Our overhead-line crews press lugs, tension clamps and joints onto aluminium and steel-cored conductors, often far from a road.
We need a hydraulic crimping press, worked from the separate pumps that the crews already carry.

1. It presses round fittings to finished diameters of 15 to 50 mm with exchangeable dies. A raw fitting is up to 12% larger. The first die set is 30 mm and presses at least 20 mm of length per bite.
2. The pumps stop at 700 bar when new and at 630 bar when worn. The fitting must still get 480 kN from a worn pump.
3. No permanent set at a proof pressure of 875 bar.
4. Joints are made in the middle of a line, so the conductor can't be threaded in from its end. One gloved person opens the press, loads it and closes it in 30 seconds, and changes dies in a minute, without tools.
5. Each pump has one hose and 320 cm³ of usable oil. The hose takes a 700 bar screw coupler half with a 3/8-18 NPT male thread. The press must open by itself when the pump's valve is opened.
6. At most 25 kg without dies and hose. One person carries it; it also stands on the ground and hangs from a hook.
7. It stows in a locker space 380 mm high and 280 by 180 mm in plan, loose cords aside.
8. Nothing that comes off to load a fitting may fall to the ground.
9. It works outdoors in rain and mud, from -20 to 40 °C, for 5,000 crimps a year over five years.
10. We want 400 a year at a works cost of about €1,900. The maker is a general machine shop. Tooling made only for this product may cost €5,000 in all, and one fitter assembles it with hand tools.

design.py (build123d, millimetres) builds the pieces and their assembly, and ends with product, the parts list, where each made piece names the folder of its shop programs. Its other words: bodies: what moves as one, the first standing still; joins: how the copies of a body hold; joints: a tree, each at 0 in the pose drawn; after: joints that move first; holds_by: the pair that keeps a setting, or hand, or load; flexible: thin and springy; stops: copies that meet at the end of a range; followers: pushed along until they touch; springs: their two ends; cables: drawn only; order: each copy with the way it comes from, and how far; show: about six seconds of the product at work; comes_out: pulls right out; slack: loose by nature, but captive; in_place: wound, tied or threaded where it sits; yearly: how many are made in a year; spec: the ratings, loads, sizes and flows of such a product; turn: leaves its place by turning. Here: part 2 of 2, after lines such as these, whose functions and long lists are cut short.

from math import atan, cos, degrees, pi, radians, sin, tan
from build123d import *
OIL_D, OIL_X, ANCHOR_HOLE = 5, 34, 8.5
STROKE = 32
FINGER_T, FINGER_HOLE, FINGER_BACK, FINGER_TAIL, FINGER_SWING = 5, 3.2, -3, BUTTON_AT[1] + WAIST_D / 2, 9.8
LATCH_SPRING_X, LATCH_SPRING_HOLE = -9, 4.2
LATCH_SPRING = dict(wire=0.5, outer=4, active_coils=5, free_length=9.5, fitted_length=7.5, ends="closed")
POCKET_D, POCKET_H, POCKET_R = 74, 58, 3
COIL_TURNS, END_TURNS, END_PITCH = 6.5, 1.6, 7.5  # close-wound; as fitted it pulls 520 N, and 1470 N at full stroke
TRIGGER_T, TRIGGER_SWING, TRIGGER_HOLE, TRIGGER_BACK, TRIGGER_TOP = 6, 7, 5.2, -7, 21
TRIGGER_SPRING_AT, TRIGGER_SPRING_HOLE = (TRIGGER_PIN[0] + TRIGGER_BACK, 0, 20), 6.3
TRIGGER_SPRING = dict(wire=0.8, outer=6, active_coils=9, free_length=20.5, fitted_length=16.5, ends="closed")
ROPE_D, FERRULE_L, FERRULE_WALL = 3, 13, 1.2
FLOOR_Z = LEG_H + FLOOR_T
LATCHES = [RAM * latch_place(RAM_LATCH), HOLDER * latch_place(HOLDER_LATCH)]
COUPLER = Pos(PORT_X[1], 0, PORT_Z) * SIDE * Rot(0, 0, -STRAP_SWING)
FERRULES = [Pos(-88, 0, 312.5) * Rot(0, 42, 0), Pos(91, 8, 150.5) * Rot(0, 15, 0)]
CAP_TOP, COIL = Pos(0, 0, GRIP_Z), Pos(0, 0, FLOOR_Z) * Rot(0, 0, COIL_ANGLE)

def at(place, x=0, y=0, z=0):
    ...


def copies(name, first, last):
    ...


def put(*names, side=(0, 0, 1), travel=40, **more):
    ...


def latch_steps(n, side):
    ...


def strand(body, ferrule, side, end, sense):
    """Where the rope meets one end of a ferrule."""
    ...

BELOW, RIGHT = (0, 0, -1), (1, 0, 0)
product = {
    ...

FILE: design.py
    "followers": [{"joint": f"{name} finger", "between": [f"Locking finger-{n}", f"Release button-{n}"], "toward": -1} for n, name in ((1, "lower"), (2, "upper"))],
    "springs": [
        {"copy": "Return spring-1", "from": ["frame", [0, 0, FLOOR_Z]], "to": ["ram", [0, 0, FLOOR_Z + POCKET_H]]},
        {"copy": "Trigger spring-1", "from": ["cap", at(CAP_TOP * Pos(TRIGGER_SPRING_AT), -TRIGGER_SPRING["fitted_length"])], "to": ["trigger", at(CAP_TOP, *TRIGGER_SPRING_AT)]},
        *[{"copy": f"Latch spring-{n}", "from": [on, at(latch, LATCH_SPRING_X, 0, FINGER_BACK - LATCH_SPRING["fitted_length"])], "to": [f"{name} finger", at(latch, LATCH_SPRING_X, 0, FINGER_BACK)]}
          for n, name, on, latch in zip((1, 2), ("lower", "upper"), ("ram", "cap"), LATCHES)],
    ],
    # The tether is one rope with a swaged loop at each end, listed in three lengths
    "cables": [{"d": ROPE_D, "finish": "zinc steel", "through": through} for through in (
        [strand("cap", FERRULES[0], -1, 1, 1), ["cap", [-68, 0, 335], [2, 0, 3]], ["cap", [-52, 0, 347], [1, 0, 0]], ["cap", [-42.5, 0, 334], [0, 0, -1]], ["cap", [-60, 0, 320], [-3, 0, -1]], strand("cap", FERRULES[0], 1, 1, -1)],
        [strand("cap", FERRULES[0], -1, 1, -1), strand("cap", FERRULES[0], -1, -1, -1), ["frame", [-118, 15, 225], [0, 1, -4]], ["frame", [-89, 50, 126], [4, 3, -6]], ["frame", [0, 85, 76], [1, 0, 0]],
         ["frame", [76, 35, 96], [2, -3, 4]], strand("frame", FERRULES[1], -1, -1, 1), strand("frame", FERRULES[1], -1, 1, 1)],
        [strand("frame", FERRULES[1], -1, 1, 1), ["frame", [89, 9, 190], [0, 0, 1]], ["frame", [103, 1, 215], [3, -2, 0]], ["frame", [112, -9, 198], [0, 0, -1]], strand("frame", FERRULES[1], 1, 1, -1)])],
    "order": [
        put("Body-1"),
        {"group": "spring pack", "steps": [put("Return spring-1"), put("Spring anchor-1", side=BELOW, travel=20, lead=END_PITCH, at=[0, 0, 0]), put("Spring anchor-2", travel=20, lead=END_PITCH, at=[0, 0, 0])]},
        {"group": "ram", "steps": [put("Ram-1"), put("@spring pack", side=BELOW, travel=70), put("Copper ring-2", travel=60), put("Crown screw-1", travel=80), *latch_steps(1, (0, 0, 1)),
                                   {"put": ["Back-up ring-1"], "in_place": "opened"}, put("Ram O-ring-1", side=BELOW)]},
        put("@ram", travel=220), put("Copper ring-1", side=BELOW), put("Floor screw-1", side=BELOW),
        {"group": "port", "steps": [put("Port block-1"), put("Port O-ring-1"), put("Coupler-1", "Dust plug-1", side=RIGHT)]},
        put("@port", side=BELOW),
        {"group": "bail", "steps": [put("Bail-1"), put("Bail axle-1", side=(0, -1, 0), travel=120), put("Leg-1", side=(0, -1, 0)), put("Leg-2", side=(0, 1, 0)), put(*copies("Spring pin", 1, 2))]},
        {"group": "third leg", "steps": [put("Leg-3"), put("Spring pin-3")]},
        put("@third leg", side=BELOW), put("@bail", side=BELOW, travel=70), put(*copies("Base screw", 1, 5), side=BELOW, travel=70),
        {"group": "side handle", "steps": [put("Side handle-1"), put("Lower end block-1", "Upper end block-1", side=(-1, 0, 0)), put(*copies("Spring pin", 4, 5), side=(0, -1, 0))]},
        put("@side handle", side=RIGHT), put(*copies("Lock washer", 1, 2), side=RIGHT), put(*copies("Side screw", 1, 2), side=RIGHT),
        {"group": "cap", "steps": [put("Die holder-1"), *latch_steps(2, BELOW), put("Cap-1"), put(*copies("Holder screw", 1, 4))]},
        put("@cap", travel=70, turn={"at": [0, 0, 0], "axis": [0, 0, 1], "angle": 90}),
        {"group": "cap handle", "steps": [put("Cap handle-1"), put("Trigger spring-1", side=RIGHT), put("Trigger-1", side=RIGHT), put(*copies("Handle pin", 1, 2), side=(0, -1, 0))]},
        put("@cap handle"), put(*copies("Handle screw", 1, 2)),
        put("Ferrule-1", side=(-1, 0, 1)), put("Ferrule-2", side=(0, 1, 0)),  # threaded on the rope and swaged
    ],
    "show": [{"move": {"stroke": STROKE}, "seconds": 1.6}, {"move": {"stroke": 0}, "seconds": 1}, {"move": {"trigger": TRIGGER_SWING}, "seconds": 0.3}, {"move": {"cap.turn": 90}, "seconds": 0.9},
             {"move": {"cap.slide": 60}, "seconds": 0.7}, {"move": {"cap.slide": 0}, "seconds": 0.6}, {"move": {"cap.turn": 0}, "seconds": 0.8}, {"move": {"trigger": 0}, "seconds": 0.2}],
    "spec": {
        "size": [210, 150, 350], "grams": 22000,
        "mates": [["Port block-1", "3/8 NPT"]],
        "work": [{"drive": "stroke", "by": "fluid", "out": "stroke", "travel": 30, "newtons": 588000, "rated": 594600}],
        "loads": [{"in": "Body-1", "bar": 700}, {"joint": "stroke", "newtons": 588000}],
        "flows": [{"of": "mineral oil", "bar": 700, "in": at(COUPLER, z=20), "out": [0, 0, FLOOR_Z + POCKET_H / 2], "bore": OIL_D}],
    },
}
